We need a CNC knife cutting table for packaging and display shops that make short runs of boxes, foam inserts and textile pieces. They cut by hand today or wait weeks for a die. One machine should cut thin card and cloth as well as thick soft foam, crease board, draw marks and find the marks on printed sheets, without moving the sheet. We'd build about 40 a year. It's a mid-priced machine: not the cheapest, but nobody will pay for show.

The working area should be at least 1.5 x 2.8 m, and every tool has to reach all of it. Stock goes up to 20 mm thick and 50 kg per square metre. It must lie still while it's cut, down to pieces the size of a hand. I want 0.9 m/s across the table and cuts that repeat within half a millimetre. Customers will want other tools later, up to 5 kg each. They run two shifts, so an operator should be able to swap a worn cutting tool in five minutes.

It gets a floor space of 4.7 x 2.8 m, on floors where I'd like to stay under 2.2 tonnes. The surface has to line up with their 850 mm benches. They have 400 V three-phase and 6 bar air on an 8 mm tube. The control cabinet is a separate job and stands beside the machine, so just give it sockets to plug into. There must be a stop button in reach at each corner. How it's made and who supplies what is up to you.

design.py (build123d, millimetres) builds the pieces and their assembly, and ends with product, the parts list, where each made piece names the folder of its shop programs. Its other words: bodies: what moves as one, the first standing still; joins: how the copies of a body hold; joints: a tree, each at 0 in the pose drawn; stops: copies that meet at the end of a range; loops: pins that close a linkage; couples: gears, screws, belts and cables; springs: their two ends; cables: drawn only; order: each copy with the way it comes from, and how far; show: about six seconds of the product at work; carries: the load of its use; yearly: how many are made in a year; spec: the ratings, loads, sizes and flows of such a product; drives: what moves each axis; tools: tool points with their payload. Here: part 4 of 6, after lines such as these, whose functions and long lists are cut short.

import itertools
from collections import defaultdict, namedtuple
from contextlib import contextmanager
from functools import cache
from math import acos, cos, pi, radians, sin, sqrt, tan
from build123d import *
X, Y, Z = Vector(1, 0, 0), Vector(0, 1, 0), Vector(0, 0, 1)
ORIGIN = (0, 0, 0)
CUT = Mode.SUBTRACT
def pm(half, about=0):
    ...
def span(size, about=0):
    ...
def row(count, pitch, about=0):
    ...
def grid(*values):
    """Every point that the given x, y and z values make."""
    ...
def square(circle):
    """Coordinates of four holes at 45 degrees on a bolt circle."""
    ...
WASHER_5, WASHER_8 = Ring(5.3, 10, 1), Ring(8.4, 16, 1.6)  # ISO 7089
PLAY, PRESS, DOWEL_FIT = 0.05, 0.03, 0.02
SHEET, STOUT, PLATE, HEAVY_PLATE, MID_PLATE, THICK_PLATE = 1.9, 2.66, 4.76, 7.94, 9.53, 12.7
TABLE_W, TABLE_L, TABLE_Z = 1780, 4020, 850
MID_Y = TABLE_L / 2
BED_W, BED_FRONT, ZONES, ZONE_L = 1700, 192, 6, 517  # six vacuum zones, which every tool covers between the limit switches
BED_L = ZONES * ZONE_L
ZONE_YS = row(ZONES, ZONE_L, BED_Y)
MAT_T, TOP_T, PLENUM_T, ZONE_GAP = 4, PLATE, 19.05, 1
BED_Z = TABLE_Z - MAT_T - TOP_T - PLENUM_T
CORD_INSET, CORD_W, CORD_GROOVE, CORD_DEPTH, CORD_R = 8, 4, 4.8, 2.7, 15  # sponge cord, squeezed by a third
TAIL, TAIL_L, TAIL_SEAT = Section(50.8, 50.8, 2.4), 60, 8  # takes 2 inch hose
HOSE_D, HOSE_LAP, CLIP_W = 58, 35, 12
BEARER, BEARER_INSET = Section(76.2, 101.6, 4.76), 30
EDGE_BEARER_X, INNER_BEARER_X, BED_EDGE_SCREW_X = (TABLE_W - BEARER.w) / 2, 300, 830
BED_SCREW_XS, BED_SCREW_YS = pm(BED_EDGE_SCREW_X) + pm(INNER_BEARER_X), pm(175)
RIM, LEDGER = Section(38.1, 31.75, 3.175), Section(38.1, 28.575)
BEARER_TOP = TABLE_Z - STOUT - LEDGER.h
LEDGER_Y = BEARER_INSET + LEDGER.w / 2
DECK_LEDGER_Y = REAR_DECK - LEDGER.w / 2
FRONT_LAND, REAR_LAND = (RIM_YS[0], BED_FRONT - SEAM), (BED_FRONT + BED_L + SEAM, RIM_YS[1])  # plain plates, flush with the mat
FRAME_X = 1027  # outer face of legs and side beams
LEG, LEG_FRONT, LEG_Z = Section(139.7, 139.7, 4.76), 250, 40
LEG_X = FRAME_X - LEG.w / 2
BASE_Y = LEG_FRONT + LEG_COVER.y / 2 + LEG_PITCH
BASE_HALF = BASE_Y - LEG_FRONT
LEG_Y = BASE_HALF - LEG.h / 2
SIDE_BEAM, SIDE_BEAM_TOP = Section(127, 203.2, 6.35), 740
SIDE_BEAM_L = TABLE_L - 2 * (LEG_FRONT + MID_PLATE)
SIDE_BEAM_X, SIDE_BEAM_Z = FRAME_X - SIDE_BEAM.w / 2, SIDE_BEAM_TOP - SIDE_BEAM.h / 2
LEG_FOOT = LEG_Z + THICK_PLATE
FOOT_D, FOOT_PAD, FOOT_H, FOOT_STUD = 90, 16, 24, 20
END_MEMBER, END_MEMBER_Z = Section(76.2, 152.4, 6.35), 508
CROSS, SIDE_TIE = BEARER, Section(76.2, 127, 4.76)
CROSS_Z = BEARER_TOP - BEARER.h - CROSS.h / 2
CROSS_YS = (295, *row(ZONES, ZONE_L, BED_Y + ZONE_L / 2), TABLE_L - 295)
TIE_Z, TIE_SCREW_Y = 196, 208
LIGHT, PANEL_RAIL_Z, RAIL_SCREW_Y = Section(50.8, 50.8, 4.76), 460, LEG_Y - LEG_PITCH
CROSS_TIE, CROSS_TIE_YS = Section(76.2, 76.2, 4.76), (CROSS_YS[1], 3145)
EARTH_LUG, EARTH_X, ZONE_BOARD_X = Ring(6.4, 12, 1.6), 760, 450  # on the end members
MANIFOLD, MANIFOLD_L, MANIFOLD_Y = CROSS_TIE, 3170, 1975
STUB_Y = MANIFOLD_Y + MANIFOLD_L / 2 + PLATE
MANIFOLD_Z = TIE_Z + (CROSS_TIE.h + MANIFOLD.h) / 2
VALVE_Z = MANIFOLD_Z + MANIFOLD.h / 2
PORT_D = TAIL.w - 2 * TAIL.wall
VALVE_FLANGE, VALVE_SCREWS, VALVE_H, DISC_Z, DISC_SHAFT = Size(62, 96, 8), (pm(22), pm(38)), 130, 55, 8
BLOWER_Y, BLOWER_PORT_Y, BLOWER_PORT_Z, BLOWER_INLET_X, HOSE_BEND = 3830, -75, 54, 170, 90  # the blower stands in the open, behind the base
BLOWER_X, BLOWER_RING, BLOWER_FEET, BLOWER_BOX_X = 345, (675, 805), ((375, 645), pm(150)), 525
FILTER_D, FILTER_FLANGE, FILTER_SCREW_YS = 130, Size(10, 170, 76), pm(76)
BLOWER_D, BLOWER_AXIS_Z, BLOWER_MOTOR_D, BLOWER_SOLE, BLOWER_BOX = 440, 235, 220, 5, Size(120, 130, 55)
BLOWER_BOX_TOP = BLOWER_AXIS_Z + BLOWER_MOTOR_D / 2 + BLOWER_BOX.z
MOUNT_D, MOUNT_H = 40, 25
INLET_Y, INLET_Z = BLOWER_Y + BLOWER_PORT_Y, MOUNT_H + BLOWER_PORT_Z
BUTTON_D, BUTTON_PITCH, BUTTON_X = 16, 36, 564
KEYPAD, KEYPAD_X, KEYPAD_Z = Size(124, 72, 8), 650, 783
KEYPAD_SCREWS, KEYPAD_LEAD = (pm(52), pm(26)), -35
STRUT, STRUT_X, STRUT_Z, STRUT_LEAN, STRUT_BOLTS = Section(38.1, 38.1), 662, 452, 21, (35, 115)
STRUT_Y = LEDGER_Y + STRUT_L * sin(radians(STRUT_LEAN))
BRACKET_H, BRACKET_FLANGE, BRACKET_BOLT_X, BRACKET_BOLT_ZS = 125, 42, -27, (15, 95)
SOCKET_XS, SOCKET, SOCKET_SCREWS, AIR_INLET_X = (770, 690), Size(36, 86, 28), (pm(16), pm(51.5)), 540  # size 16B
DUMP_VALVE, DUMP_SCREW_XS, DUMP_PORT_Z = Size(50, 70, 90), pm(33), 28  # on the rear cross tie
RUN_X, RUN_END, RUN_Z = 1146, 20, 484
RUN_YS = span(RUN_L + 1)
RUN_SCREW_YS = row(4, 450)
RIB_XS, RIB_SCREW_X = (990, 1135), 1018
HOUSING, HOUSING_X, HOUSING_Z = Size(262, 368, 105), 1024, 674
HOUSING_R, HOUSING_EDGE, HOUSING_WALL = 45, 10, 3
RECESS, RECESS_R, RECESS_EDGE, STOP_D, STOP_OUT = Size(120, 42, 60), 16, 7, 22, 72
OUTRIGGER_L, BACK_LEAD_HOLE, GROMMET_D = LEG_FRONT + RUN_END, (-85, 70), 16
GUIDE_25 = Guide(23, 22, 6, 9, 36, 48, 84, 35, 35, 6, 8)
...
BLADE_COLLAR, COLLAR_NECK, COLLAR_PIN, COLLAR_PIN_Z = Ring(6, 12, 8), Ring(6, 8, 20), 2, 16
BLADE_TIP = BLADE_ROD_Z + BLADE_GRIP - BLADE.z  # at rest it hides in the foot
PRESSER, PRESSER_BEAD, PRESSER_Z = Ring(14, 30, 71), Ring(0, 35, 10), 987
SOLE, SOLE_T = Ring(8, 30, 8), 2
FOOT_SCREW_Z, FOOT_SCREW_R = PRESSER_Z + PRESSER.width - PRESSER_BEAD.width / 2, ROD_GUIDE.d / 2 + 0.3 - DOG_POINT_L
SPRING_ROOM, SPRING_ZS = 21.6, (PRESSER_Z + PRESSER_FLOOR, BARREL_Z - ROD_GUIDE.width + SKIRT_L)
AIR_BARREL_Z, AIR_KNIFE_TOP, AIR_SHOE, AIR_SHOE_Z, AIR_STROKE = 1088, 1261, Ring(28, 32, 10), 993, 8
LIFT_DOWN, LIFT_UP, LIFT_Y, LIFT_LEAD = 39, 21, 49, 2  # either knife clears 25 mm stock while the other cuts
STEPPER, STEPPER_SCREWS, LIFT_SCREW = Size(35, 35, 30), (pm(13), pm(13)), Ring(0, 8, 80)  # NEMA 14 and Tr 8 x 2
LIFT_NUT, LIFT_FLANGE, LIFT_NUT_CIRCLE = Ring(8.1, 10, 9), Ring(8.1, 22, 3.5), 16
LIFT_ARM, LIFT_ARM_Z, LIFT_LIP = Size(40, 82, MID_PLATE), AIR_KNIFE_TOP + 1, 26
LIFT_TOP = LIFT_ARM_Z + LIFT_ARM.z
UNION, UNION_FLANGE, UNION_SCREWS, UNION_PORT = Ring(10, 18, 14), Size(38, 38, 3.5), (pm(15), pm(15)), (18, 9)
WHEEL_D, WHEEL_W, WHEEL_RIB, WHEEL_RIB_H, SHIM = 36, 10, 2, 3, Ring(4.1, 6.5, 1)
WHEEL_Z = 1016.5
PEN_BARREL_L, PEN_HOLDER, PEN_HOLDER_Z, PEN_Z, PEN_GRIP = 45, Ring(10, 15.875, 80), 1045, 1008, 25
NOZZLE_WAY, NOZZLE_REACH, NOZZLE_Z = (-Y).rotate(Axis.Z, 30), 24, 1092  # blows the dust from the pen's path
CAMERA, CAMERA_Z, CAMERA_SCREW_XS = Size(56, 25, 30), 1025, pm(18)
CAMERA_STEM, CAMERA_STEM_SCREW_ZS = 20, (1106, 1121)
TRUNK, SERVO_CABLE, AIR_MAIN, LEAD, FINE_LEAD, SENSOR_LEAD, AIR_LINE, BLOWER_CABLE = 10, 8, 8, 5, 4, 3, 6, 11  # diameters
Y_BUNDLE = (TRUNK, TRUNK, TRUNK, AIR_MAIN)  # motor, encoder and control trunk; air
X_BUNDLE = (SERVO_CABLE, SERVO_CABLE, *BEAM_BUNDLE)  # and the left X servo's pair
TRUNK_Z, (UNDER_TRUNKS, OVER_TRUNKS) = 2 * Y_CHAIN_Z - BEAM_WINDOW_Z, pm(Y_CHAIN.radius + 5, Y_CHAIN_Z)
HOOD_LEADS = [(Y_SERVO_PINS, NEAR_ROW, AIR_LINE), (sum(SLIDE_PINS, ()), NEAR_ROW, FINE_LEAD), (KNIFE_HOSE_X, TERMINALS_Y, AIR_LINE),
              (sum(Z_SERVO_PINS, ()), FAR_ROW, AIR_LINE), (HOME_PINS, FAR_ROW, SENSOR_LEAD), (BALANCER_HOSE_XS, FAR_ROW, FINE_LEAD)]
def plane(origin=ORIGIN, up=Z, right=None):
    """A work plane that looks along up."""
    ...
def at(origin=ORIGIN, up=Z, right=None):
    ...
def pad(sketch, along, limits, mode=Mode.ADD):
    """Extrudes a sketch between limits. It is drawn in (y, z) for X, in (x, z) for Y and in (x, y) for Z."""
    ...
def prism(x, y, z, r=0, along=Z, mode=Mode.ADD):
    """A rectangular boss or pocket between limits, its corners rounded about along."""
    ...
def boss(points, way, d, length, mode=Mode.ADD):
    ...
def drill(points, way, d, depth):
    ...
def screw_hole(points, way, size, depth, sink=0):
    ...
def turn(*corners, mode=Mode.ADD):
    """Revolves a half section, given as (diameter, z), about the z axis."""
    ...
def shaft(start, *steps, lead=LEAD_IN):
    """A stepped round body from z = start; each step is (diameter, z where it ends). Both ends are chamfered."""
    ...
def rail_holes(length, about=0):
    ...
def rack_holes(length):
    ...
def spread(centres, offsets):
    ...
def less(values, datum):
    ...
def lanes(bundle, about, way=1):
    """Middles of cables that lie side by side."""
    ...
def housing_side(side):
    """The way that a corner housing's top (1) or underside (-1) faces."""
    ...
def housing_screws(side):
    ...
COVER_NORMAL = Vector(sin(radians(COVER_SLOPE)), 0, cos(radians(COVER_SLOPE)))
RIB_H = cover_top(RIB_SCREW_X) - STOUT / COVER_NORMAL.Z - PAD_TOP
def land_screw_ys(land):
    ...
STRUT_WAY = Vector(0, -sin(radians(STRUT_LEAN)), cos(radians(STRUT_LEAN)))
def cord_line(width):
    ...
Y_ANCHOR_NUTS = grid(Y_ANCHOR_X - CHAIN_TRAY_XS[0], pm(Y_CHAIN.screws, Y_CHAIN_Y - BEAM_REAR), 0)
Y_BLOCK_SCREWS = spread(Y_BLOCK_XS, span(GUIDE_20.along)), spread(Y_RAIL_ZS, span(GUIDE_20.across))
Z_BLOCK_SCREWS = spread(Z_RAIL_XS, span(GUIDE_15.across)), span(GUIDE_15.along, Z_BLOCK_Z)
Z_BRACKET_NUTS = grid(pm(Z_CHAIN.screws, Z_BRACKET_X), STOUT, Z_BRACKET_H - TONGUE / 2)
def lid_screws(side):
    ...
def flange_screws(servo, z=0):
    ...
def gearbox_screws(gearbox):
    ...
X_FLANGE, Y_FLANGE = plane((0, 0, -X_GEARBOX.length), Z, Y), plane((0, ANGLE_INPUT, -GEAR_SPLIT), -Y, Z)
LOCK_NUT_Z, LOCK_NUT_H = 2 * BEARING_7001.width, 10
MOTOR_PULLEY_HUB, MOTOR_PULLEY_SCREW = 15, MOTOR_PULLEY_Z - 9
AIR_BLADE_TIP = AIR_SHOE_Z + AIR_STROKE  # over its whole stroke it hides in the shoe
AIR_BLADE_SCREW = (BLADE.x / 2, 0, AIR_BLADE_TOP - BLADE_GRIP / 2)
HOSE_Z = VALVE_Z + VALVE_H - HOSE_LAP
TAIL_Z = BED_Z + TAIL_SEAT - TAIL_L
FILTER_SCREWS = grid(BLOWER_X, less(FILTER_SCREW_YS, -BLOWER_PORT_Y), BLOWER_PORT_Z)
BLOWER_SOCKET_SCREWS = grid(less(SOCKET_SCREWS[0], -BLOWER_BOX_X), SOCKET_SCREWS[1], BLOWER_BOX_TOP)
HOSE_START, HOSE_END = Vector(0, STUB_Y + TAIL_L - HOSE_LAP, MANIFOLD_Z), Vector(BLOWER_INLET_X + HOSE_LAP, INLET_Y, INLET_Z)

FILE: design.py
def make_blower_hose():
    with BuildPart() as hose:
        with BuildLine() as path:
            FilletPolyline(HOSE_START, (0, INLET_Y, MANIFOLD_Z), (0, INLET_Y, INLET_Z), HOSE_END, radius=HOSE_BEND)
        with BuildSketch(plane(HOSE_START, Y)):
            Circle(HOSE_D / 2)
            Circle((TAIL.w - PLAY) / 2, mode=CUT)
        sweep(path=path.wire())
    return hose.part


def make_hose_clip():
    with BuildPart() as clip:
        boss([(0, 0, -CLIP_W / 2)], Z, HOSE_D + 1.6, CLIP_W)
        boss([(HOSE_D / 2 + 4, -11, 0)], Y, 9, 22)
        drill([(0, 0, -CLIP_W / 2)], Z, HOSE_D, CLIP_W)
    return clip.part


def make_blower():
    """Side-channel blower with its motor and two silencers; its origin lies on the table's middle plane."""
    (ring, end), port = BLOWER_RING, BLOWER_PORT_Z
    with BuildPart() as blower:
        prism((BLOWER_X, ring + 40), pm(BLOWER_FEET[1][1] + 25), (0, BLOWER_SOLE), 15)
        boss([(ring, 0, BLOWER_AXIS_Z)], X, BLOWER_D, end - ring)
        fillet(blower.edges().filter_by(GeomType.CIRCLE).sort_by(SortBy.RADIUS)[-2:], 45)
        boss([(BLOWER_X, 0, BLOWER_AXIS_Z)], X, BLOWER_MOTOR_D, ring - BLOWER_X)
        prism(span(BLOWER_BOX.x, BLOWER_BOX_X), span(BLOWER_BOX.y), (BLOWER_AXIS_Z, BLOWER_BOX_TOP), 10)  # terminal box
        prism(span(SOCKET.x, BLOWER_BOX_X), span(SOCKET.y), (BLOWER_BOX_TOP - BLOWER_BOX.z + 5, BLOWER_BOX_TOP), 2, Z, CUT)
        drill(BLOWER_SOCKET_SCREWS, -Z, 4, 10)
        boss(grid(BLOWER_X, pm(BLOWER_PORT_Y), port), X, 2 * port - BLOWER_SOLE, ring - BLOWER_X + 60)
        prism((BLOWER_X, BLOWER_X + 15), span(FILTER_FLANGE.y, BLOWER_PORT_Y), span(FILTER_FLANGE.z, port), 10, X)
        drill(grid(BLOWER_X, pm(BLOWER_PORT_Y), port), X, PORT_D, ring + 50 - BLOWER_X)
        drill([(ring + 40, 0, BLOWER_AXIS_Z)], X, BLOWER_D - 20, 50)
        drill(FILTER_SCREWS, X, 6, 15)
        screw_hole(grid(*BLOWER_FEET, 0), Z, 8, BLOWER_SOLE)
    return blower.part


def make_inlet_filter():
    length = BLOWER_X - BLOWER_INLET_X
    with BuildPart() as canister:
        shaft(0, (TAIL.w, HOSE_LAP + 10), (FILTER_D, length - 2 * FILTER_FLANGE.x), (FILTER_FLANGE.z - 10, length))
        prism(span(FILTER_FLANGE.y), span(FILTER_FLANGE.z), (length - FILTER_FLANGE.x, length), 10)
        boss([(0, 0, length / 2)], Y, 45, 120)  # relief valve
        drill([ORIGIN], Z, PORT_D, length)
        screw_hole(grid(FILTER_SCREW_YS, 0, length), -Z, 6, FILTER_FLANGE.x)
    return canister.part


def make_rubber_mount():
    with BuildPart() as mount:
        shaft(0, (MOUNT_D, MOUNT_H))
        drill([ORIGIN], Z, 8, 11)
        drill([(0, 0, MOUNT_H)], -Z, 8, 11)
    return mount.part


def make_sealing_cord():
    with BuildPart() as cord:
        pad(cord_line(CORD_W), Z, (0, CORD_W))
    return cord.part


def make_mat():
    with BuildPart() as mat:
        prism(span(BED_W), span(BED_L), (0, MAT_T))
    return mat.part


# ======================================================================== bought: electrics

STOP_DEPTH, BUTTON_DEPTH = 46, 28


def make_stop_switch():
    with BuildPart() as switch:
        shaft(-STOP_DEPTH, (STOP_D - 1, -18), (STOP_D, 0), (30, 12), (18, 18))
    return switch.part


def make_stop_mushroom():
    with BuildPart() as head:
        turn((0, 18), (40, 18, 1), (40, 31, 4), (16, 34), (0, 34))
    return head.part


def make_push_button():
    with BuildPart() as button:
        shaft(-BUTTON_DEPTH, (BUTTON_D - 3, -16), (BUTTON_D, 0), (BUTTON_D + 3, 1.5), (BUTTON_D - 3, 2.5))
    return button.part


def make_air_inlet():
    with BuildPart() as inlet:
        shaft(-BUTTON_DEPTH, (BUTTON_D - 3, -16), (BUTTON_D, 0), (BUTTON_D + 5, 6), (12, 26))
        drill([(0, 0, 26)], -Z, 6, 26 + BUTTON_DEPTH)
    return inlet.part


def make_keypad():
    with BuildPart() as keypad:
        prism(span(KEYPAD.x), span(KEYPAD.y), (0, KEYPAD.z - 1), 6)
        with BuildSketch():
            with Locations(*grid(row(4, 16, 24), row(3, 18))):
                RectangleRounded(12, 12, 2)
            with Locations((-34, 0)), PolarLocations(16, 4):
                RegularPolygon(7, 3)
        extrude(amount=KEYPAD.z)
        boss([(KEYPAD_LEAD, 0, 0)], -Z, 12, 16)
        drill(grid(*KEYPAD_SCREWS, 0), Z, 3, 5.5)
    return keypad.part


def make_socket(columns, rows):
    with BuildPart() as socket:
        prism(span(SOCKET.x + 8), span(SOCKET.y + 28), (0, 4), 4)
        prism(span(SOCKET.x - 1), span(SOCKET.y - 1), pm(SOCKET.z), 3)
        prism(span(SOCKET.x - 7), span(SOCKET.y - 7), (10, SOCKET.z), 2, Z, CUT)
        boss(grid(row(columns, 24 / columns), row(rows, 72 / rows), 10), Z, 9 / columns, 10)
        screw_hole(grid(*SOCKET_SCREWS, 0), Z, 4, 4)
    return socket.part


def make_terminals():
    with BuildPart() as block:
        prism(pm(TERMINAL_SCREW_XS[1] + 7), span(TERMINALS.y), (0, 4), 3)
        prism(span(TERMINALS.x), span(TERMINALS.y), (0, TERMINALS.z))
        for x in row(11, TERMINALS.x / 12):
            prism(span(1, x), span(TERMINALS.y), (TERMINALS.z - 12, TERMINALS.z), mode=CUT)
        screw_hole(grid(TERMINAL_SCREW_XS, 0, 0), Z, 4, 4)
    return block.part


def make_edge_grommet(window, t):
    with BuildPart() as guard:
        prism(span(window.x), span(window.y), (-t, 0), 8)
        for z in (0, -t - 1):
            prism(span(window.x + 4), span(window.y + 4), (z, z + 1), 10)
        prism(span(window.x - 3), span(window.y - 3), pm(2 * t), 6.5, Z, CUT)
    return guard.part


def make_beam_grommet():
    with BuildPart() as liner:
        prism(span(BEAM_WINDOW.x + PLAY), span(BEAM_WINDOW.z + PLAY), (-BEAM_WALL - 1, 0), 8)
        prism(span(BEAM_WINDOW.x + 8), span(BEAM_WINDOW.z + 8), (0, 1), 12)
        prism(span(BEAM_WINDOW.x - 3), span(BEAM_WINDOW.z - 3), pm(BEAM.y), 6.5, Z, CUT)
    return liner.part


def make_entry_plate():
    """Shuts the hood's slot; each lead is pushed through a membrane of its own."""
    with BuildPart() as plate:
        prism(span(BOX_SLOT.x), span(BOX_SLOT.y), (-SHEET, 0), 8)
        for z in (0, -SHEET - 1):
            prism(span(BOX_SLOT.x + 4), span(BOX_SLOT.y + 4), (z, z + 1), 10)
        for xs, y, d in HOOD_LEADS:
            drill(grid(xs, y - TERMINALS_Y, 1), -Z, d, SHEET + 2)
    return plate.part


def make_entry_frame():
    """Shuts the hood's rear notch round the trunks; it is split, so that their plugs needn't pass."""
    with BuildPart() as frame:
        prism(span(BOX_NOTCH.x), (-SHEET, 0), pm(BOX_NOTCH.z), 8, Y)
        for y in (0, -SHEET - 2):
            prism(span(BOX_NOTCH.x + 6), (y, y + 2), pm(BOX_NOTCH.z + 3), 11, Y)
        split(bisect_by=Plane.XY)
        for x, d in zip(lanes(Y_BUNDLE, 0, -1), Y_BUNDLE):
            drill([(x, 2, TRUNK_Z - BRIDGE_TOP)], -Y, d, SHEET + 4)
        drill(grid(span(TRUNK), 2, OVER_TRUNKS - BRIDGE_TOP), -Y, SENSOR_LEAD, SHEET + 4)
    return frame.part


def make_cable_clamp():
    """Grips the X chain's cables side by side; its origin lies between the screws of its lug."""
    with BuildPart() as clamp:
        prism(span(CABLE_CLAMP.x), span(TONGUE), (0, TONGUE_T))
        prism(span(CABLE_CLAMP.x), (TONGUE / 2, TONGUE / 2 + CABLE_CLAMP.y), (0, CABLE_CLAMP.z))
        for x, d in zip(lanes(X_BUNDLE, 0), X_BUNDLE):
            drill([(x, TONGUE / 2, X_CHAIN.h / 2)], Y, d, CABLE_CLAMP.y)
        screw_hole(grid(pm(X_CHAIN.screws), 0, 0), Z, 4, TONGUE_T)
    return clamp.part


def make_grommet():
    with BuildPart() as grommet:
        shaft(-1.5, (GROMMET_D + 1.5, 0), (GROMMET_D, STOUT), (GROMMET_D + 4, STOUT + 1.5))
        drill([(0, 0, -1.5)], Z, GROMMET_D - 4, STOUT + 3)
    return grommet.part


def make_limit_switch():
    with BuildPart() as switch:
        prism(span(SWITCH.x), span(SWITCH.y), (0, SWITCH.z), 1.5)
        screw_hole(grid(SWITCH_SCREWS, 0, 0), Z, 3, SWITCH.z)
    return switch.part


# ======================================================================== places, in the order of assembly
# Every thread on the gantry, the head and the blower is set with medium threadlocker; those into the bearers and the manifold with thread sealant.

places, bodies, joins, order = defaultdict(list), defaultdict(list), [], []
benches = [order]


class Fitter:
    """Puts copies on one body, measured in one frame, and notes each step."""

    def __init__(self, body, frame=Location()):
        self.body, self.frame = body, frame

    def on(self, body):
        return Fitter(body, self.frame)

    def moved(self, location):
        return Fitter(self.body, self.frame * location)

    def step(self, copies, way, travel, then=None, twist=0):
        def turned(move):
            return [round(v, 4) + 0 for v in (Location(ORIGIN, self.frame.orientation) * Pos(move)).position]

        moves = {"path": [turned(way * travel), turned(then)]} if then else {"from": turned(way), "travel": travel}
        if twist:
            moves["turn"] = {"at": list(self.frame.position), "axis": turned(Z), "angle": twist}
        benches[-1].append({"put": list(copies), **moves})
        return copies

    def lay(self, name, *spots):
        first = len(places[name]) + 1
        places[name] += [self.frame * (s if isinstance(s, Location) else Pos(s)) for s in spots]
        copies = [f"{name}-{first + k}" for k in range(len(spots))]
        bodies[self.body] += copies
        return copies

    def put(self, name, spots, way=Z, travel=100, **joined):
        """joined, such as weld=copies, joins every new copy to each of those."""
        copies = self.step(self.lay(name, *(spots if isinstance(spots, list) else [spots])), way, travel)
        for how, others in joined.items():
            join(how, copies, others)
        return copies

    def screw(self, name, points, way, travel=0, then=None):
        return self.step(self.lay(name, *(at(p, way) for p in points)), way, travel or int(name.rpartition("x")[2]) + 2, then)

    def unit(self, fixed, moving, body, spot, way=Z, travel=100):
        """A bought unit whose moving part belongs to another body."""
        return self.step(self.lay(fixed, spot) + self.on(body).lay(moving, spot), way, travel)

    def bearing(self, name, body, spot, way, travel, housing=()):
        outer, inner = self.unit(f"{name} outer", f"{name} inner", body, spot, way, travel)
        join("press", [outer], housing)
        return [inner]

    def sheet(self, name, spot, nuts, way=Z, travel=100, **joined):
        """A sheet piece with its clinch nuts: nuts lists points on the piece, and the way that the nuts there stand out."""
        own = self.moved(spot)
        with self.bench(f"{name.lower()} {len(places[name]) + 1}", way, travel):
            copy = own.put(name, ORIGIN, **joined)
            for points, side in nuts:
                own.put("Clinch nut M4", [at(p, side) for p in points], side, 3, press=copy)
        return copy

    def earth(self, point, way):
        """A ring terminal under a screw of its own, on a spot masked from paint and anodising."""
        self.put("Earth lug", at(point, way), way, 10)
        self.screw("Button screw M6x10", [way * EARTH_LUG.width + point], way)

    @contextmanager
    def bench(self, name, way=Z, travel=100, then=None, twist=0):
        """What is put inside is built aside, and then brought in as one; a twist about z locks it in a bayonet."""
        benches.append([])
        yield
        steps = benches.pop()
        benches[-1].append({"group": name, "steps": steps})
        self.step([f"@{name}"], way, travel, then, twist)


def join(how, copies, others):
    joins.extend([a, b, how] for a in copies for b in others)


def sides(y, body="frame"):
    """Fitters for the right side and, turned half round about (0, y), for the left."""
    return [Fitter(body, Pos(0, y) * Rot(Z=angle)) for angle in (0, 180)]


SIDE_NAMES = ("right", "left")
HALF_TURN = Rot(Z=180)
base = Fitter("frame")


def weld_frame():
    """MIG welds; the frame is drilled and painted afterwards."""
    corner_legs, ties = [], []
    housing_nuts = [([housing_side(side) * -(HOUSING_WALL + STOUT) + p for p in housing_screws(side)], -housing_side(side)) for side in pm(1)]
    cross = base.put("Cross member", grid(0, CROSS_YS, CROSS_Z))
    for run, side in zip(sides(MID_Y), sides(BASE_Y)):
        beam = run.put("Side beam", (SIDE_BEAM_X, 0, SIDE_BEAM_Z), X, weld=cross)
        legs = side.put("Leg", grid(LEG_X, row(3, LEG_Y), LEG_FOOT), X, 200, weld=beam)
        for leg, y in zip(legs, row(3, LEG_Y)):
            side.put("Foot plate", (LEG_X, y, LEG_Z), X, 200, weld=[leg])
        for end, pair in zip(pm(1), (legs[:2], legs[1:])):
            ties += side.put("Side tie", at((FRAME_X - SIDE_TIE.w / 2, end * LEG_Y / 2, TIE_Z), Z * end), X, weld=pair)
            side.put("Panel rail", at((FRAME_X - LIGHT.w / 2, end * LEG_Y / 2, PANEL_RAIL_Z), Z * end), X, weld=pair)
        run.put("Rail pad", (RAIL_PAD_X, 0, SIDE_BEAM_TOP + RAIL_PAD.h / 2), weld=beam)
        rack_pad = run.put("Rack pad", (RACK_PAD_X, 0, PAD_TOP - RACK_PAD.h / 2), weld=beam)
        run.put("Cover rib", grid(RIB_SCREW_X, (0, *spread(RUN_YS, RUN_SCREW_YS)), PAD_TOP), weld=rack_pad)
        for end in pm(1):
            out = Y * end
            cap = run.put("Beam cap", at((SIDE_BEAM_X, end * (SIDE_BEAM_L + MID_PLATE) / 2, SIDE_BEAM_Z), -Y), out, weld=beam)
            arm = run.put("Outrigger", at((SIDE_BEAM_X, end * (MID_Y - LEG_FRONT), HOUSING_Z), out, X * -end), out, weld=cap)
            back = run.sheet("Housing back", at((HOUSING_X, end * (MID_Y + RUN_END), HOUSING_Z), out), housing_nuts, out, weld=arm)
            run.put("Cover rib", (RIB_SCREW_X, end * (MID_Y + RUN_END - THICK_PLATE / 2), PAD_TOP), -out, weld=back)
        corner_legs += [legs[0], legs[2]]
    for end, pair in zip(sides(BASE_Y), (corner_legs[::3], corner_legs[1:3])):
        end.put("End member", (0, END_MEMBER.w / 2 - BASE_HALF, END_MEMBER_Z), -Z, 160, weld=pair)
    front_ties, rear_ties = ties[::3], ties[1:3]
    carriers = [base.put("Cross tie", (0, y, TIE_Z), weld=pair)[0] for y, pair in zip(CROSS_TIE_YS, (front_ties, rear_ties))]
    with base.bench("manifold"):
        manifold = base.put("Manifold", (0, MANIFOLD_Y, MANIFOLD_Z))
        for name, end in zip(("Manifold cap", "Outlet cap"), pm(1)):
            cap = base.put(name, at((0, MANIFOLD_Y + end * MANIFOLD_L / 2, MANIFOLD_Z), Y * end), Y * end, weld=manifold)
        base.put("Manifold stub", at((0, STUB_Y, MANIFOLD_Z), Y), Y, weld=cap)
    join("weld", manifold, carriers)
    bearers = base.put("Inner bearer", grid(pm(INNER_BEARER_X), MID_Y, BEARER_TOP - BEARER.h / 2), weld=cross)
    for side in pm(1):
        bearers += base.put("Edge bearer", (side * EDGE_BEARER_X, MID_Y, BEARER_TOP - BEARER.h / 2), weld=cross)
        base.put("Table rim", (side * (TABLE_W - RIM.w) / 2, MID_Y, BEARER_TOP + RIM.h / 2), weld=bearers[-1:])
    ledgers = base.put("Ledger", grid(0, (LEDGER_Y, TABLE_L - DECK_LEDGER_Y, TABLE_L - LEDGER_Y), BEARER_TOP + LEDGER.h / 2), weld=bearers)
    base.put("Apron strut", [at((x, STRUT_Y, STRUT_Z), STRUT_WAY) for x in pm(STRUT_X)], -Y, 250, weld=ledgers[:1])


def fit_base():
    feet = grid(pm(LEG_X), row(3, LEG_Y, BASE_Y))
    for k, (x, y) in enumerate(feet, 1):
        with base.bench(f"foot {k}", -Z, 80):
            base.put("Levelling foot", (x, y, 0))
            base.put("Thin nut M20", (x, y, LEG_Z - FOOT_STUD / 2))
    for x in pm(STRUT_X, -STRUT.w / 2):
        strut = base.moved(Pos(x, STRUT_Y, STRUT_Z))
        strut.put("Strut bracket", ORIGIN, -X, 50)
        strut.screw("Button screw M6x10", [STRUT_WAY * s - X * STOUT for s in STRUT_BOLTS], -X)
        strut.screw("Button screw M6x10", grid(BRACKET_BOLT_X, LEG_FRONT - STRUT_Y - STOUT, BRACKET_BOLT_ZS), -Y)
    front, rear = (end.moved(at((0, END_MEMBER.w - BASE_HALF, END_MEMBER_Z), Y)) for end in sides(BASE_Y))
    fit_board(front.moved(Pos(ZONE_BOARD_X, 0) * HALF_TURN))
    rear.earth((EARTH_X, 0, 0), Z)
    valve = base.moved(Pos(-AIR_INLET_X, CROSS_TIE_YS[1], TIE_Z + CROSS_TIE.h / 2))
    valve.put("Dump valve", ORIGIN, Z, 50)
    valve.screw("Button screw M5x10", grid(DUMP_SCREW_XS, 0, 4), Z)


def fit_board(wall):
    wall.put("Board spacer", grid(*BOARD_SCREWS, 0), Z, 10)
    wall.put("Driver board", (0, 0, BOARD_SPACER), Z, 20)
    wall.screw("Button screw M3x6", grid(*BOARD_SCREWS, BOARD_SPACER + BOARD.z), Z)


def fit_hose(name, line, ends, way, travel):
    """ends: each end of the hose, and the way that it looks."""
    with line.bench(f"hose {len(places['Hose clip']) // 2 + 1}", way, travel):
        hose = line.put(name, ORIGIN)
        for end, out in ends:
            line.put("Hose clip", at(out * (-HOSE_LAP / 2) + end, out), out, HOSE_LAP, clamp=hose)
    return hose


def fit_blower():
    hose = fit_hose("Blower hose", base, [(HOSE_START, -Y), (HOSE_END, X)], Y, 50)
    line, stand = base.moved(at((0, INLET_Y, INLET_Z), X)), base.moved(Pos(0, BLOWER_Y, MOUNT_H))
    with base.bench("blower", X, 45, Y * 600):
        stand.put("Blower", ORIGIN)
        stand.put("Rubber mount", grid(*BLOWER_FEET, -MOUNT_H), -Z, 10)
        stand.put("Washer M8", grid(*BLOWER_FEET, BLOWER_SOLE), Z, 10)
        stand.screw("Cap screw M8x16", grid(*BLOWER_FEET, BLOWER_SOLE + WASHER_8.width), Z)
        stand.put("Blower socket", (BLOWER_BOX_X, 0, BLOWER_BOX_TOP), Z, 40)
        stand.screw("Button screw M4x12", [Z * 4 + p for p in BLOWER_SOCKET_SCREWS], Z)
        canister = line.put("Inlet filter", (0, 0, BLOWER_INLET_X), -Z, 20)
        line.screw("Cap screw M6x20", grid(FILTER_SCREW_YS, 0, BLOWER_X - FILTER_FLANGE.x), -Z, 200)
    join("press", hose, ["Manifold stub-1"] + canister)  # hoses are pushed on, and squeezed by their clips


ZONE_HOSE_L = TAIL_Z + HOSE_LAP - HOSE_Z


def fit_table():
    """Each plenum is set on its levelling screws by a dial gauge, from a straightedge laid across the X blocks."""
    for name, land in (("Front land", FRONT_LAND), ("Rear land", REAR_LAND)):
        base.put("Land spacer", grid(BED_SCREW_XS, land_screw_ys(land), BEARER_TOP), Z, 40)
        base.put(name, (0, land[0], TABLE_Z), Z, 40)
        base.screw("Countersunk screw M5x40", grid(BED_SCREW_XS, land_screw_ys(land), TABLE_Z), Z)
    for k, y in enumerate(ZONE_YS, 1):
        zone = base.moved(Pos(0, y))
        zone.step(zone.lay("Zone valve", (0, 0, VALVE_Z)) + zone.on(f"disc {k}").lay("Valve disc", (0, 0, VALVE_Z + DISC_Z)), Z, 100, Y * (150 if y < MID_Y else -150))
        zone.screw("Cap screw M5x16", grid(*VALVE_SCREWS, VALVE_Z + VALVE_FLANGE.z), Z)
        hose = fit_hose("Zone hose", zone.moved(Pos(0, 0, HOSE_Z)), [(ORIGIN, -Z), (Z * ZONE_HOSE_L, Z)], Z, 60)
        with zone.bench(f"plenum {k}", Z, 90):
            plenum = zone.put("Plenum", (0, 0, BED_Z))
            tail = zone.put("Hose tail", (0, 0, TAIL_Z), -Z, 20, glue=plenum)
            zone.put("Sealing cord", (0, 0, BED_Z + PLENUM_T - CORD_DEPTH), Z, 10)
            zone.put("Levelling screw", grid(BED_SCREW_XS, BED_SCREW_YS, BEARER_TOP), Z, 25)
        join("press", hose, tail + [f"Zone valve-{k}"])
        zone.put("Top plate", (0, 0, BED_Z + PLENUM_T), Z, 40)
        zone.screw("Countersunk screw M5x40", grid(BED_SCREW_XS, BED_SCREW_YS, TABLE_Z - MAT_T), Z)


def fit_rail(name, bed, guide, length, screw):
    rail = bed.put(name, ORIGIN, Z, 100)
    bed.screw(screw, grid(rail_holes(length), 0, guide.h - guide.sink), Z)
    if guide != GUIDE_15:
        bed.put(f"{name} strip", (0, 0, guide.h), Z, 10, glue=rail)


def fit_limit_switches(wall, x, y):
    """At both ends of a travel along the wall's x."""
    wall.put("Limit switch", grid(pm(x), y, 0), Z, 60)
    wall.screw("Cap screw M3x16", grid(spread(pm(x), SWITCH_SCREWS), y, SWITCH.z), Z)


def fit_damper(axis, button, back):
    """It is screwed in, and locked, from behind its holder."""
    button.put(f"{axis} damper", ORIGIN, -Z, 90)
    button.put(f"{axis} damper nut", at((0, 0, -back), -Z), -Z, 90)


def fit_side_runs():
    for k, run in enumerate(sides(MID_Y), 1):
        bed = run.lay("Rail bed", (X_RAIL_X, 0, PAD_TOP))
        order.append({"put": bed, "in_place": "poured"})
        join("glue", bed, [f"Rail pad-{k}"])
        fit_rail("X rail", run.moved(at((X_RAIL_X, 0, PAD_TOP), Z, Y)), GUIDE_25, X_RAIL_L, "Cap screw M6x25")
        rack = run.moved(at((X_RACK_X, 0, SIDE_BEAM_TOP), -Z, Y))
        rack.put("X rack", ORIGIN, Z, 50)
        rack.screw("Cap screw M6x25", grid(rack_holes(X_RACK_L), RACK_HOLE, RACK_W - RACK_SINK), Z)
        fit_limit_switches(run.moved(at((FRAME_X, 0, 0), X)), X_SWITCH_Y, X_SWITCH_Z)
        for end in pm(1):
            fit_damper("X", run.moved(at((X_DAMPER_X, end * X_STOP_Y, X_STOP_Z), Y * -end)), MID_Y - LEG_FRONT - X_STOP_Y)
    for y in reversed(X_BLOCK_YS):
        spots = [at((x, GANTRY_Y + y, PAD_TOP), Z, Y * y) for x in pm(X_RAIL_X)]  # grease nipples outward
        base.on("gantry").put("X block", spots, -Y, GANTRY_Y + y - MID_Y + X_RAIL_L / 2 + GUIDE_25.block_l)
    for run in sides(MID_Y):
        ribs = run.moved(Pos(RIB_SCREW_X, 0, PAD_TOP + RIB_H))
        ribs.put("Rail cover", grid(0, RUN_YS, 0))
        ribs.screw("Countersunk screw M4x10", [Y * y + COVER_NORMAL * STOUT for y in spread(RUN_YS, RUN_SCREW_YS)], COVER_NORMAL)


def fit_gear_motor(axis, name, face, gearbox, servo, flange, grip, screws):
    """Gearbox, pinion and servo on a plate; face is the gearbox's output face, flange the motor's within it."""
    rotor, output = f"{name} rotor", f"{name} pinion"
    hub, spindle = face.on(rotor).lay(f"{axis} gearbox input", flange), face.on(output).lay(f"{axis} gearbox output", ORIGIN)
    face.step(face.lay(f"{axis} gearbox", ORIGIN) + hub + spindle, -Z, 60)
    face.screw(screws[0], [(x, y, grip) for x, y, _ in gearbox_screws(gearbox)], Z)
    pinion, floor = face.on(output), gearbox.shaft_l - PINION_RECESS
    pinion.put(f"{axis} pinion", ORIGIN, Z, 40)
    pinion.put(f"{axis} end washer", (0, 0, floor), Z, 10)
    pinion.screw(f"Button screw M{gearbox.screw}x16", [(0, 0, floor + END_WASHER_T)], Z)
    motor = face.moved(flange)
    join("clamp", hub, motor.unit(f"{axis} servo", f"{axis} servo shaft", rotor, ORIGIN, -Z, 50)[1:])
    motor.screw(screws[1], flange_screws(servo, -servo.ear), -Z)
    motor.on(rotor).screw("Cap screw M4x16", [(HUB_CLAMP.offset, -HUB_CLAMP.seat, HUB_CLAMP_Z)], -Y, 60)

def fit_gantry():
    gantry = base.on("gantry")
    for name, side in zip(SIDE_NAMES, sides(GANTRY_Y, "gantry")):
        post = side.moved(Pos(UPRIGHT_X, 0, SADDLE_TOP))
        with side.bench(f"{name} saddle", Z, 150):
            section = side.moved(Pos(X_RAIL_X, 0, SADDLE_Z))
            shell = section.put("Saddle shell", ORIGIN)
            sole = side.put("Saddle sole", (SADDLE_LEG_X, 0, DRIVE_TOP), -Z, 20, weld=shell)
            bars = sole + section.put("Saddle foot", ORIGIN, -X, 20, weld=shell)
            liner = section.put("Saddle liner", ORIGIN, Y, SADDLE_L, weld=bars)
            for end in pm(1):
                section.put("Saddle cheek", (0, end * (SHELL_L + MID_PLATE) / 2, 0), Y * end, 20, weld=shell + liner + bars)
            tube = post.put("Upright", ORIGIN, Z, 20, weld=shell)
            plate = post.put("Upright plate", (0, 0, UPRIGHT_L), Z, 20, weld=tube)
            post.put("Dowel 6x20", grid(0, UPRIGHT_DOWEL_YS, UPRIGHT_L), Z, 25, press=plate)
            side.put("Dowel 6x20", grid(SADDLE_LEG_X, DRIVE_DOWEL_YS, DRIVE_TOP - 10), -Z, 15, press=sole)
            post.put("Upright cover", (-UPRIGHT.w / 2, 0, UPRIGHT_COVER_Z), -X, 20)
            post.screw("Button screw M5x10", grid(-UPRIGHT.w / 2 - UPRIGHT_COVER.x, UPRIGHT_SCREW_YS, UPRIGHT_SCREW_ZS), -X)
            for end in pm(1):
                side.put("Wiper", (X_RAIL_X, end * (SADDLE_L + WIPER_T) / 2, SADDLE_Z), Y * end, 10)
                side.put("Saddle end", (X_RAIL_X, end * (SADDLE_L / 2 + WIPER_T + STOUT / 2), SADDLE_Z), Y * end, 10)
                side.screw("Button screw M4x10", [(x, end * (SADDLE_L / 2 + WIPER_T + STOUT), z) for x, z in SADDLE_END_SCREWS], Y * end)
        side.screw("Cap screw M6x30", grid(span(GUIDE_25.across, X_RAIL_X), spread(X_BLOCK_YS, span(GUIDE_25.along)), SADDLE_TOP - SADDLE_SINK), Z)
    gantry.put("Beam", (0, GANTRY_Y, BEAM_Z))
    for name, side in zip(SIDE_NAMES, sides(GANTRY_Y, "gantry")):
        post = side.moved(Pos(UPRIGHT_X, 0, BEAM_LOW))
        post.put("Cap screw M8x20", grid(*UPRIGHT_BOLTS, BEAM_WALL), Z, BEAM.z + 20)
        post.put("Hole plug", grid(*UPRIGHT_BOLTS, BEAM.z), Z, 15, snap=["Beam-1"])
        plate = side.moved(Pos(DRIVE_X, 0, DRIVE_Z))
        with side.bench(f"{name} drive", -Z, 250):
            plate.put("Drive plate", ORIGIN)
            fit_gear_motor("X", name, plate, X_GEARBOX, SERVO_750, X_FLANGE.location, THICK_PLATE - SINK_6, ("Cap screw M6x16", "Cap screw M6x20"))
            plate.put("Pinion guard", (0, 0, THICK_PLATE), Z, 40)
            plate.screw("Cap screw M4x35", grid(*PINION_GUARD_SCREWS, THICK_PLATE + PINION_GUARD.z), Z)
        side.put("Washer M8", grid(SADDLE_LEG_X, DRIVE_SCREW_YS, DRIVE_Z - WASHER_8.width), -Z, 10)
        side.screw("Button screw M8x30", grid(SADDLE_LEG_X, DRIVE_SCREW_YS, DRIVE_Z - WASHER_8.width), -Z)
    front, rear = gantry.moved(at((0, BEAM_FRONT, 0), -Y)), gantry.moved(at((0, BEAM_REAR, 0), Y, -X))
    for z in Y_RAIL_ZS:
        fit_rail("Y rail", front.moved(Pos(0, z)), GUIDE_20, Y_RAIL_L, "Cap screw M5x20")
    front.put("Y rack", (0, Y_RACK_Z, SHOULDER))
    front.screw("Cap screw M6x30", grid(rack_holes(Y_RAIL_L), Y_RACK_Z + RACK_HOLE, SHOULDER + RACK_W - RACK_SINK), Z)
    gantry.put("Beam cover", (0, BEAM_FRONT, BEAM_COVER_Z), -Y, 40)
    front.screw("Button screw M3x10", grid(BEAM_SCREW_XS, BEAM_Z, BEAM_COVER.y), Z)
    for x in reversed(Y_BLOCK_XS):
        front.on("carriage").put("Y block", [at((HEAD_X + x, z, 0), Z, X * x) for z in Y_RAIL_ZS], -X, Y_RAIL_L / 2)
    fit_limit_switches(rear, Y_SWITCH_X, Y_SWITCH_Z)
    for end in pm(1):
        block = rear.moved(Pos(end * STOP_BLOCK_X, Y_STOP_Z))
        block.put("Stop block", ORIGIN, Z, 60)
        block.screw("Cap screw M6x25", grid(*STOP_SCREWS, STOP_BLOCK.z - SINK_6), Z)
        for z in Y_DAMPER_ZS:
            fit_damper("Y", rear.moved(at((end * Y_STOP_X, z, STOP_BLOCK.z / 2), X * -end)), STOP_BLOCK_X + STOP_BLOCK.x / 2 - Y_STOP_X)
    for x in BEAM_EARTH_XS:
        gantry.earth((x, BEAM_REAR, BEAM_EARTH_Z), Y)
    left, right = grid(CHAIN_TRAY_XS, BEAM_REAR, CHAIN_TRAY_Z)
    gantry.sheet("Chain tray", Pos(left), [(Y_ANCHOR_NUTS, -Z)], Y)
    gantry.put("Chain tray", right, Y)
    rear.screw("Button screw M5x10", grid(spread(CHAIN_TRAY_XS, CHAIN_TRAY_SCREW_XS), CHAIN_TRAY_SCREW_Z, SHEET), Z)
    rear.put("Beam grommet", (-BEAM_WINDOW_X, BEAM_WINDOW_Z, 0), Z, 25, press=["Beam-1"])
    for end in pm(1):
        gantry.put("Beam end", (end * (BEAM.x + STOUT) / 2, GANTRY_Y, BEAM_Z), X * end, 20)
        gantry.screw("Button screw M4x10", [(end * (BEAM.x / 2 + STOUT), GANTRY_Y + y, BEAM_Z + z) for y, z in BEAM_END_SCREWS], X * end)


head = Fitter("carriage", Pos(HEAD_X, 0))


def fit_carriage():
    with head.bench("carriage", -Y):
        plate = head.put("Carriage", (0, CARRIAGE_Y, CARRIAGE_Z))
        head.put("Dowel 4x16", [at(p, -Y) for p in grid(UNIT_XS, CARRIAGE_Y + 9, Z_DOWEL_ZS)], -Y, 15, press=plate)
        face = head.moved(at((0, CARRIAGE_Y, Y_PINION_Z), Y, -X))
        fit_gear_motor("Y", "y", face, Y_GEARBOX, SERVO_400, Y_FLANGE.location, CARRIAGE.y - CARRIAGE_SINK, ("Cap screw M5x16",) * 2)
    head.screw("Cap screw M5x14", grid(Y_BLOCK_SCREWS[0], CARRIAGE_Y + CARRIAGE_SINK, Y_BLOCK_SCREWS[1]), -Y)
    with head.bench("bridge", Y, 300):
        head.put("Bridge", (0, CARRIAGE_Y, BRIDGE_Z))
        head.put("Stop dog", (0, DOG_Y, BRIDGE_Z), -Z, 20)
        head.screw("Cap screw M6x20", grid(DOG_SCREW_XS, DOG_Y, BRIDGE_TOP), Z)
    head.screw("Cap screw M5x20", grid(BRIDGE_SCREW_XS, CARRIAGE_Y + CARRIAGE.y / 2, BRIDGE_TOP), Z)


def fit_z_axis(fixed, n):
    slide, rotor = fixed.on(f"slide {n}"), fixed.on(f"z{n} rotor")
    fixed.put("Z base", (0, CARRIAGE_Y, Z_BASE_Z))
    rail_y, foot_y = CARRIAGE_Y - Z_BASE.y, CARRIAGE_Y - Z_BASE.y / 2
    for x in Z_RAIL_XS:
        fit_rail("Z rail", fixed.moved(at((x, rail_y, Z_RAIL_Z), -Y, Z)), GUIDE_15, Z_RAIL_L, "Cap screw M4x20")
    slide.put("Z block", [at((x, rail_y, Z_BLOCK_Z), -Y, Z) for x in Z_RAIL_XS], Z, 180)  # grease nipples upward, in the open when the slide is down
    axis = fixed.moved(Pos(0, SCREW_Y))
    cap_z, nut_z = JOURNAL_Z + LOCK_NUT_Z, NUT_HOUSING_Z + NUT_HOUSING.z
    with fixed.bench(f"ball screw {n}", -Y):
        screw = axis.on(rotor.body).lay("Ball screw", (0, 0, JOURNAL_Z))
        axis.step(screw + axis.on(slide.body).lay("Ball nut", (0, 0, nut_z)), Z, 100)
        axis.on(slide.body).put("Nut housing", (0, 0, NUT_HOUSING_Z), -Z, SCREW_L)
        axis.on(slide.body).screw("Button screw M5x20", grid(square(NUT_CIRCLE), square(NUT_CIRCLE), nut_z + NUT_FLANGE.z), Z)
        with fixed.bench(f"screw bearing {n}", Z, 60):
            block = axis.put("Bearing block", (0, 0, BEARING_BLOCK_Z))
            for z in (JOURNAL_Z, JOURNAL_Z + BEARING_7001.width):
                axis.bearing("Screw bearing", rotor.body, (0, 0, z), Z, 25, block)
            axis.put("Bearing cap", (0, 0, cap_z), Z, 10)
            axis.screw("Button screw M4x12", grid(*CAP_SCREWS, cap_z + PLATE), Z)
        axis.on(rotor.body).put("Lock nut", (0, 0, cap_z), Z, 35)
    fixed.screw("Cap screw M6x12", grid(BEARING_BLOCK_SCREW_XS, CARRIAGE_Y - SINK_6, BEARING_BLOCK_Z + BEARING_BLOCK.z / 2), Y)
    with fixed.bench(f"end stop {n}", -Z, STOP_POSTS[n - 1] + 20):
        fixed.put("Z end stop", (0, CARRIAGE_Y, Z_BASE_Z))
        fixed.put(("Stop post", "Long stop post")[n - 1], grid(*LOWER_BUFFERS, Z_BASE_Z), Z, 10)
        fixed.put("Z buffer", grid(*LOWER_BUFFERS, Z_BASE_Z + STOP_POSTS[n - 1]), Z, 10)
    fixed.screw("Cap screw M6x16", grid(Z_RAIL_XS, foot_y, Z_BASE_Z - PLATE), -Z)
    coupling = rotor.put("Coupling", (0, SCREW_Y, COUPLING_Z), Z, 30, clamp=screw)
    lower, upper = grid(COUPLING_CLAMP.offset, SCREW_Y - COUPLING_CLAMP.seat, less(COUPLING_CLAMP_ZS, -COUPLING_Z))
    rotor.screw("Cap screw M3x12", [lower], -Y)
    with fixed.bench(f"motor mount {n}", Z, 40):
        axis.put("Motor mount", (0, 0, Z_BASE_TOP))
        fixed.put("Z buffer", [at(p, -Z) for p in grid(*UPPER_BUFFERS, Z_BASE_TOP)], -Z, 10)
    fixed.screw("Cap screw M6x20", grid(Z_RAIL_XS, foot_y, Z_BASE_TOP + MOUNT_WING - SINK_6), Z)
    wall = fixed.moved(at((0, HOME_Y, HOME_Z), X * pm(1)[n - 1]))
    wall.put("Home switch", (0, 0, HOME_X), Z, 40)
    wall.put("Thin nut M8x1", (0, 0, Z_BASE.x / 2), Z, 20)
    motor = axis.moved(at((0, 0, MOUNT_TOP), -Z, Y))
    join("clamp", coupling, motor.unit("Z servo", "Z servo shaft", rotor.body, ORIGIN, -Z, 40)[1:])
    motor.screw("Cap screw M5x16", flange_screws(SERVO_200, -SERVO_200.ear), -Z)
    rotor.screw("Cap screw M3x12", [upper], -Y, 50)
    slide.put("Slide", (0, SLIDE_Y, SLIDE_Z), -Y, 30)
    slide.screw("Cap screw M4x12", grid(Z_BLOCK_SCREWS[0], SLIDE_Y + SLIDE_SINK, Z_BLOCK_SCREWS[1]), -Y)
    slide.screw("Cap screw M6x20", grid(NUT_SCREW_XS, SLIDE_Y + SINK_6, NUT_SCREW_Z), -Y)


def fit_tool_housing(slide, n, name, belt, stations):
    """stations: x and body of each sleeve, the one with the motor behind it first."""
    slide.put("Dowel 5x16", [at(p, -Y) for p in grid(TOOL_DOWEL_XS, SLIDE_Y + 9, TOOL_SCREW_Z)], -Y, 15, press=[f"Slide-{n}"])
    housing = slide.put(name, (0, TOOL_Y, TOOL_HOUSING_Z), -Y, 30)
    slide.screw("Button screw M6x25", grid(TOOL_SCREW_XS, SLIDE_Y - TOOL_FLANGE, TOOL_SCREW_Z), -Y)
    underside, rings = slide.moved(Pos(0, TOOL_Y, TOOL_HOUSING_Z)), {}
    for x, body in stations:
        upper = Vector(x, 0, SEAT_DEPTH - BEARING_6809.width)
        rings[body] = underside.on(body).lay("Sleeve bearing inner", upper - Z * PRELOAD)  # the shift of both inner rings
        underside.step(underside.lay("Sleeve bearing outer", upper) + rings[body], -Z, 40)
        underside.put("Outer spacer", (x, 0, BEARING_6809.width), -Z, 40)
        underside.on(body).put("Inner spacer", (x, 0, BEARING_6809.width), -Z, 40)
        rings[body] += underside.bearing("Sleeve bearing", body, (x, 0, 0), -Z, 40)
    if len(stations) == 1:
        underside.put("Pen barrel", (-STATION_X, 0, 0), -Z, 40)
    underside.put("Bearing retainer", ORIGIN, -Z, 60)
    underside.screw("Button screw M4x10", grid(*RETAINER_SCREWS, -STOUT), -Z)
    for x, body in stations:
        sleeve = underside.moved(Pos(x, 0)).on(body)
        sleeve.put("Sleeve", ORIGIN, -Z, 90, press=rings[body])
        sleeve.put("Sleeve pulley", (0, 0, PULLEY_Z), Z, 30)
        sleeve.put("Set screw M3x4", at((0, FLAT - BEARING_6809.bore / 2 - 4, PULLEY_Z + PULLEY_SCREW_Z), -Y), -Y, 20)
    slide.put(belt, (stations[0][0], TOOL_Y, BELT_Z), Z, 25)
    for x, body in stations:
        underside.on(body).put("Index flag", (x, 0, FLAG_Z), Z, 15)
        underside.on(body).put("Ring nut", (x, 0, RING_NUT_Z), Z, 15)
    underside.put("Dowel 3x12", grid(*LID_DOWELS, TOOL_HOUSING.z - 6), Z, 10, press=housing)


def fit_lid(slide, n, name, side):
    """side: the C servo stands behind the left (-1) or the right (1) station."""
    x = side * STATION_X
    rotor, spot = f"c{n} rotor", Pos(0, TOOL_Y, LID_Z) if x < 0 else at((0, TOOL_Y, LID_TOP), -Z, -X)
    with slide.bench(f"c drive {n}", -Y, 7, Z * 30):  # the flanged pulley drops into the slack belt, and is drawn back
        slide.put("Motor plate", spot)
        motor = slide.moved(at((x, TOOL_Y + BELT_CENTRES, LID_TOP), -Z, X * -x))
        motor.unit("C servo", "C servo shaft", rotor, ORIGIN, -Z, 35)
        motor.screw("Cap screw M4x10", flange_screws(SERVO_100, -SERVO_100.ear), -Z)
        motor.on(rotor).put("Motor pulley", ORIGIN, Z, 25)
        motor.on(rotor).screw("Set screw M3x4", [(SERVO_100.shaft / 2 - FLAT + 4, 0, MOTOR_PULLEY_SCREW)], X)
    slide.screw("Cap screw M4x16", [(side * LID_SCREWS[0][1], TOOL_Y + MOTOR_PLATE_SCREW_Y, LID_TOP), (0, TOOL_Y + BOSS_SCREW_Y, LID_TOP)], Z)
    slide.put(name, (0, TOOL_Y, LID_Z), Z, 30)
    slide.moved(Pos(0, TOOL_Y, LID_TOP)).screw("Cap screw M4x16", lid_screws(-side), Z)
    slide.put("Index switch", (STATION_X, TOOL_Y - INDEX_R, INDEX_Z), Z, 15)
    slide.put("Thin nut M5x0.5", (STATION_X, TOOL_Y - INDEX_R, LID_TOP), Z, 25)


def lock_tool(tool):
    tool.screw("Dog screw", [(0, -LOCK_R, SOCKET_Z + LOCK_Z)], -Y, 10)


def build_knife(axis):
    """The whole tool, from its motor to its foot."""
    case, tool, blade, foot = axis.moved(Pos(0, 0, LID_TOP)), axis.on("knife sleeve"), axis.on("blade rod"), axis.on("presser foot")
    crank, rod, piston = case.on("crank"), case.on("connecting rod"), case.on("piston")
    left, right = span(CASE.x)
    case.put("Crank case", ORIGIN)
    spindle = case.unit("Knife motor", "Knife motor shaft", "crank", at((left, 0, CRANK_Z), X, -Z), -X, 55)[1:]
    case.screw("Cap screw M3x16", grid(CAVITY_BACK, 0, less(KNIFE_SCREW_ZS, -CRANK_Z)), X, 55)
    with case.bench("crank", X, 45):
        big_end = at((-BEARING_609.width / 2, 0, CRANK_Z - THROW), X, -Z)
        link = rod.put("Connecting rod", big_end)
        rod.put("Pin bush", at((-PIN_BUSH.width / 2, 0, WRIST_Z), X), X, 10, press=link)
        ring = rod.bearing("Crank bearing", "crank", big_end, X, 10, link)
        crank.put("Eccentric", at((0, 0, CRANK_Z - THROW), X, Z), X, 10, press=ring)
    crank.screw("Set screw M3x4", [(WEB_X, 0, CRANK_Z + FLAT - KNIFE_MOTOR.bore / 2 - 4)], -Z, 25)
    with case.bench("crank cover", X, 15):
        cover = case.put("Crank cover", (right, 0, CRANK_Z))
        ring = case.bearing("Cover bearing", "crank", at((right - COVER_SPIGOT, 0, CRANK_Z), X), -X, 10, cover)
    join("glue", ring, spindle)  # a weak retaining compound, so that the cover can be drawn off
    case.screw("Button screw M3x10", grid(right + CASE_COVER_T, *CASE_COVER_SCREWS), X)
    with case.bench("piston", -Z, 25):
        skirt, swivel = piston.moved(at((0, 0, PISTON_Z), Z, Y)), BEARING_724.width
        plunger = skirt.put("Piston", ORIGIN)
        for z in (SWIVEL_Z + swivel, SWIVEL_Z):
            skirt.bearing("Swivel bearing", "blade rod", (0, 0, z), -Z, 20)
        skirt.put("Swivel ring", ORIGIN, -Z, 10)
        stem = blade.put("Blade rod", (0, 0, BLADE_ROD_Z), -Z, 15)
        blade.put("Button screw M4x16", (0, 0, BLADE_ROD_Z + BLADE_ROD_L + 2 * swivel), Z, 65)
    piston.put("Dowel 5x16", at((-8, 0, WRIST_Z), X), X, 25, press=plunger)
    with case.bench("guide tube", -Z, 180):
        tube = case.put("Guide tube", ORIGIN)
        case.put("Guide bush", (0, 0, -GUIDE_TUBE.width), -Z, 45, press=tube)
        join("press", tool.bearing("Barrel bearing", case.body, (0, 0, BARREL_TOP - BEARING_6705.width), -Z, 50), tube)
    case.screw("Cap screw M3x35", grid(0, TUBE_SCREW_YS, CASE.z - TUBE_SCREW_SINK), Z, 50)
    case.put("Knife grip", (0, 0, CASE.z), Z, 10)
    case.screw("Cap screw M5x30", [(0, 0, CASE.z + GRIP.width - GRIP_SINK)], Z, 62)
    blade.put("Dowel 3x20", at((-10, 0, KEY_PIN_Z), X), X, 20, press=stem)
    with tool.bench("knife barrel", -Z, 170):
        barrel = tool.put("Knife barrel", (0, 0, BARREL_Z))
        with tool.bench("rod guide", -Z, 30):
            guide = tool.put("Rod guide", (0, 0, BARREL_Z))
            tool.put("Rod bush", (0, 0, SPRING_ZS[1]), -Z, 30, press=guide)
            tool.put("Rod bush", (0, 0, BARREL_Z + UPPER_BUSH_Z), Z, 25, press=guide)
        join("press", guide, barrel)
    join("glue", barrel, ["Barrel bearing outer-1"])  # retaining compound; the barrel hangs by it while the tool is out of its socket
    blade.put("Blade collar", (0, 0, BLADE_ROD_Z), -Z, 25)
    blade.put("Dowel 2x8", at((-4, 0, BLADE_ROD_Z + COLLAR_PIN_Z), X), -X, 20, press=stem)
    blade.put("Blade", (0, 0, BLADE_TIP), -Z, 20)
    blade.screw("Set screw M4x5", [(BLADE.x / 2 + 5, 0, BLADE_ROD_Z + BLADE_COLLAR.width / 2)], X)
    tool.put("Foot spring", (0, 0, SPRING_ZS[0]), -Z, 60)
    with foot.bench("presser foot", -Z, 80):
        shell = foot.put("Presser foot", (0, 0, PRESSER_Z))
        foot.put("Glide sole", (0, 0, PRESSER_Z - SOLE_T), -Z, 10, press=shell)
    foot.screw("Dog screw", [(-FOOT_SCREW_R, 0, FOOT_SCREW_Z)], -X, 15)


def fit_knife(slide):
    axis = slide.moved(Pos(-STATION_X, TOOL_Y))
    with axis.bench("electric knife", Z, 215):
        build_knife(axis)
    axis.screw("Cap screw M4x50", [(x, y, LID_TOP + CASE.z) for x, y in CASE_SCREWS], Z)
    lock_tool(axis.on("knife sleeve"))


def fit_air_knife(slide):
    axis = slide.moved(Pos(STATION_X, TOOL_Y))
    tool, plunger, nose, arm = axis.on("air knife"), axis.on("plunger"), axis.on("air foot"), axis.on("air lift")
    with tool.bench("air knife", Z, 205):
        tool.step(tool.lay("Air knife barrel", (0, 0, SOCKET_Z)) + plunger.lay("Air knife plunger", (0, 0, SOCKET_Z)) + nose.lay("Air knife nose", (0, 0, AIR_SHOE_Z)), Z, 100)
        tool.put("Air knife motor", (0, 0, LID_TOP), Z, 15)
        plunger.put("Blade", (0, 0, AIR_BLADE_TIP), -Z, 55)
        plunger.screw("Set screw M3x4", [X * 4 + Z * SOCKET_Z + AIR_BLADE_SCREW], X, 20)
        nose.put("Air knife shoe", (0, 0, AIR_SHOE_Z), -Z, 15)
    lock_tool(axis.on("air knife sleeve"))
    motor = axis.moved(Pos(0, LIFT_Y, LID_TOP))
    motor.unit("Lift motor", "Lift screw", "lift rotor", ORIGIN)
    motor.screw("Cap screw M3x35", grid(*STEPPER_SCREWS, STEPPER.z), Z)
    with arm.bench("lift arm", Z, 45):
        plate = arm.put("Lift arm", (0, 0, LIFT_ARM_Z))
        arm.bearing("Lift bearing", tool.body, (0, 0, LIFT_TOP - BEARING_6903.width), Z, 10, plate)
        arm.put("Lift nut", (0, LIFT_Y, LIFT_TOP), Z, 15)
        arm.screw("Button screw M3x10", grid(square(LIFT_NUT_CIRCLE), less(square(LIFT_NUT_CIRCLE), -LIFT_Y), LIFT_TOP + LIFT_FLANGE.width), Z)
    arm.unit("Rotary union", "Union stem", tool.body, (0, 0, LIFT_TOP), Z, 15)
    arm.screw("Button screw M3x10", grid(*UNION_SCREWS, LIFT_TOP + UNION_FLANGE.z), Z)


def fit_pen(slide):
    axis = slide.moved(Pos(-STATION_X, TOOL_Y))
    pen = axis.on("pen")
    axis.unit("Pen cylinder", "Pen cylinder rod", pen.body, (0, 0, TOOL_HOUSING_Z + PULLEY_Z), Z, 90)
    pen.put("Pen holder", (0, 0, PEN_HOLDER_Z), -Z, 50)
    pen.put("Pen", (0, 0, PEN_Z), -Z, 30)
    pen.screw("Set screw M3x4", [(0, -PEN_HOLDER.bore / 2 - 4, PEN_HOLDER_Z + PEN_GRIP / 2)], -Y)
    axis.put("Blow nozzle", at(NOZZLE_WAY * (COLLAR_D / 2) + Z * NOZZLE_Z, NOZZLE_WAY, -Z), NOZZLE_WAY, 10)


def fit_z_chain(fixed, slide, lug=False):
    edge = -SLIDE.x / 2
    with slide.bench(f"bracket of {slide.body}", -X, 40):
        slide.sheet("Z chain bracket", Pos(edge, SLIDE_Y, Z_BRACKET_Z), [(Z_BRACKET_NUTS, Y)])
        if lug:
            slide.put("Rod lug", (edge - STOUT, BALANCER_Y, LUG_Z), -X, 20)
            slide.screw("Button screw M4x10", grid(edge, BALANCER_Y, less(LUG_SCREW_ZS, -LUG_Z)), X)
    slide.screw("Button screw M4x10", grid(edge - STOUT, SLIDE_Y + SLIDE.y / 2, Z_BRACKET_SCREW_ZS), -X)
    arch = at((Z_ARCH_X, SCREW_Y, Z_ARCH_Z), -X, -Z)
    fixed.unit("Z chain", "Z chain end", slide.body, arch, Z, 120)
    xs = pm(Z_CHAIN.screws, Z_ARCH_X)
    fixed.screw("Button screw M4x8", grid(xs, CARRIAGE_Y + TONGUE_T, Z_ARCH_Z - Z_CHAIN.fixed_run - TONGUE / 2), Y)
    slide.screw("Button screw M4x8", grid(xs, SLIDE_Y - TONGUE_T, Z_ARCH_Z - Z_CHAIN.moving_run - TONGUE / 2), -Y)


def fit_tool_units():
    left, right = (head.moved(Pos(x, 0)) for x in UNIT_XS)
    creaser, cutter = left.on("slide 1"), right.on("slide 2")
    with left.bench("creasing unit", -Y):
        fit_z_axis(left, 1)
        fit_tool_housing(creaser, 1, "Tool housing", "Short belt", [(STATION_X, "crease sleeve")])
        fit_lid(creaser, 1, "Housing lid", 1)
        fit_pen(creaser)
        fit_z_chain(left, creaser)
    with right.bench("cutting unit", -Y, 250):
        fit_z_axis(right, 2)
        fit_tool_housing(cutter, 2, "Knife housing", "Long belt", [(-STATION_X, "knife sleeve"), (STATION_X, "air knife sleeve")])
        fit_lid(cutter, 2, "Knife lid", -1)
        fit_z_chain(right, cutter, lug=True)
        post = right.moved(Pos(BALANCER_X, BALANCER_Y))
        with post.bench("balancer", Z, 80):
            post.put("Balancer plate", (0, 0, BALANCER_Z))
            post.unit("Balance cylinder", "Balance cylinder rod", cutter.body, (0, 0, BALANCER_Z), Z, 80)
            post.put("Thin nut M16x1.5", at((0, 0, BALANCER_PLATE_ZS[0]), -Z), -Z, 70)
            post.on(cutter.body).put("Thin nut M6", (0, 0, LUG_Z + LUG.z), -Z, 20)
        right.screw("Cap screw M5x30", grid(-Z_BASE.x / 2 - BALANCER_FLANGE, BALANCER_SCREW_YS, BALANCER_SCREW_Z), -X)
        cutter.put("Motor guard", (0, SLIDE_Y, GUARD_ZS[0]), Z, 300)
        cutter.screw("Button screw M4x10", grid(GUARD_SCREW_XS, SLIDE_Y - SHEET, GUARD_SCREW_Z), -Y)
        cutter.screw("Button screw M4x8", grid(GUARD_XS[0], BALANCER_Y, less(LUG_SCREW_ZS, -LUG_Z)), -X)
    head.screw("Cap screw M6x16", grid(spread(UNIT_XS, Z_BASE_SCREW_XS), CARRIAGE_Y - Z_FLOOR + SINK_6, Z_BASE_SCREW_ZS), -Y, 220)
    face = SLIDE_Y - TOOL_FLANGE
    with creaser.bench("camera", -Z, 120):
        creaser.put("Camera bracket", (0, face, CAMERA_Z))
        creaser.put("Camera", (0, face - MID_PLATE, CAMERA_Z), -Y, 10)
        creaser.screw("Cap screw M3x16", grid(CAMERA_SCREW_XS, face, CAMERA_Z), Y)
    creaser.screw("Cap screw M4x20", grid(0, face - MID_PLATE, CAMERA_STEM_SCREW_ZS), -Y)
    tool = left.moved(Pos(STATION_X, TOOL_Y)).on("crease sleeve")
    axle = tool.moved(at((0, 0, WHEEL_Z), X))
    with tool.bench("creasing tool", -Z, 80, twist=BAYONET_TURN):
        wheel = axle.on("wheel").put("Crease wheel", ORIGIN)
        for z, way in ((0, Z), (-BEARING_624.width, -Z)):
            axle.on("wheel").bearing("Small bearing", tool.body, (0, 0, z), way, 10, wheel)
        fork = tool.put("Crease fork", (0, 0, SOCKET_Z), Z, 35)
        axle.put("Shim", grid(0, 0, span(WHEEL_W + SHIM.width, -SHIM.width / 2)), -Y, 25)
        axle.put("Dowel 4x28", (0, 0, -14), Z, 35, press=fork)
        tool.put("Dowel 4x10", at((0, -DRIVE_PIN_R, SOCKET_Z + DRIVE_PIN_Z), -Y), -Y, 15, press=fork)
    lock_tool(tool)
    fit_knife(cutter)
    fit_air_knife(cutter)
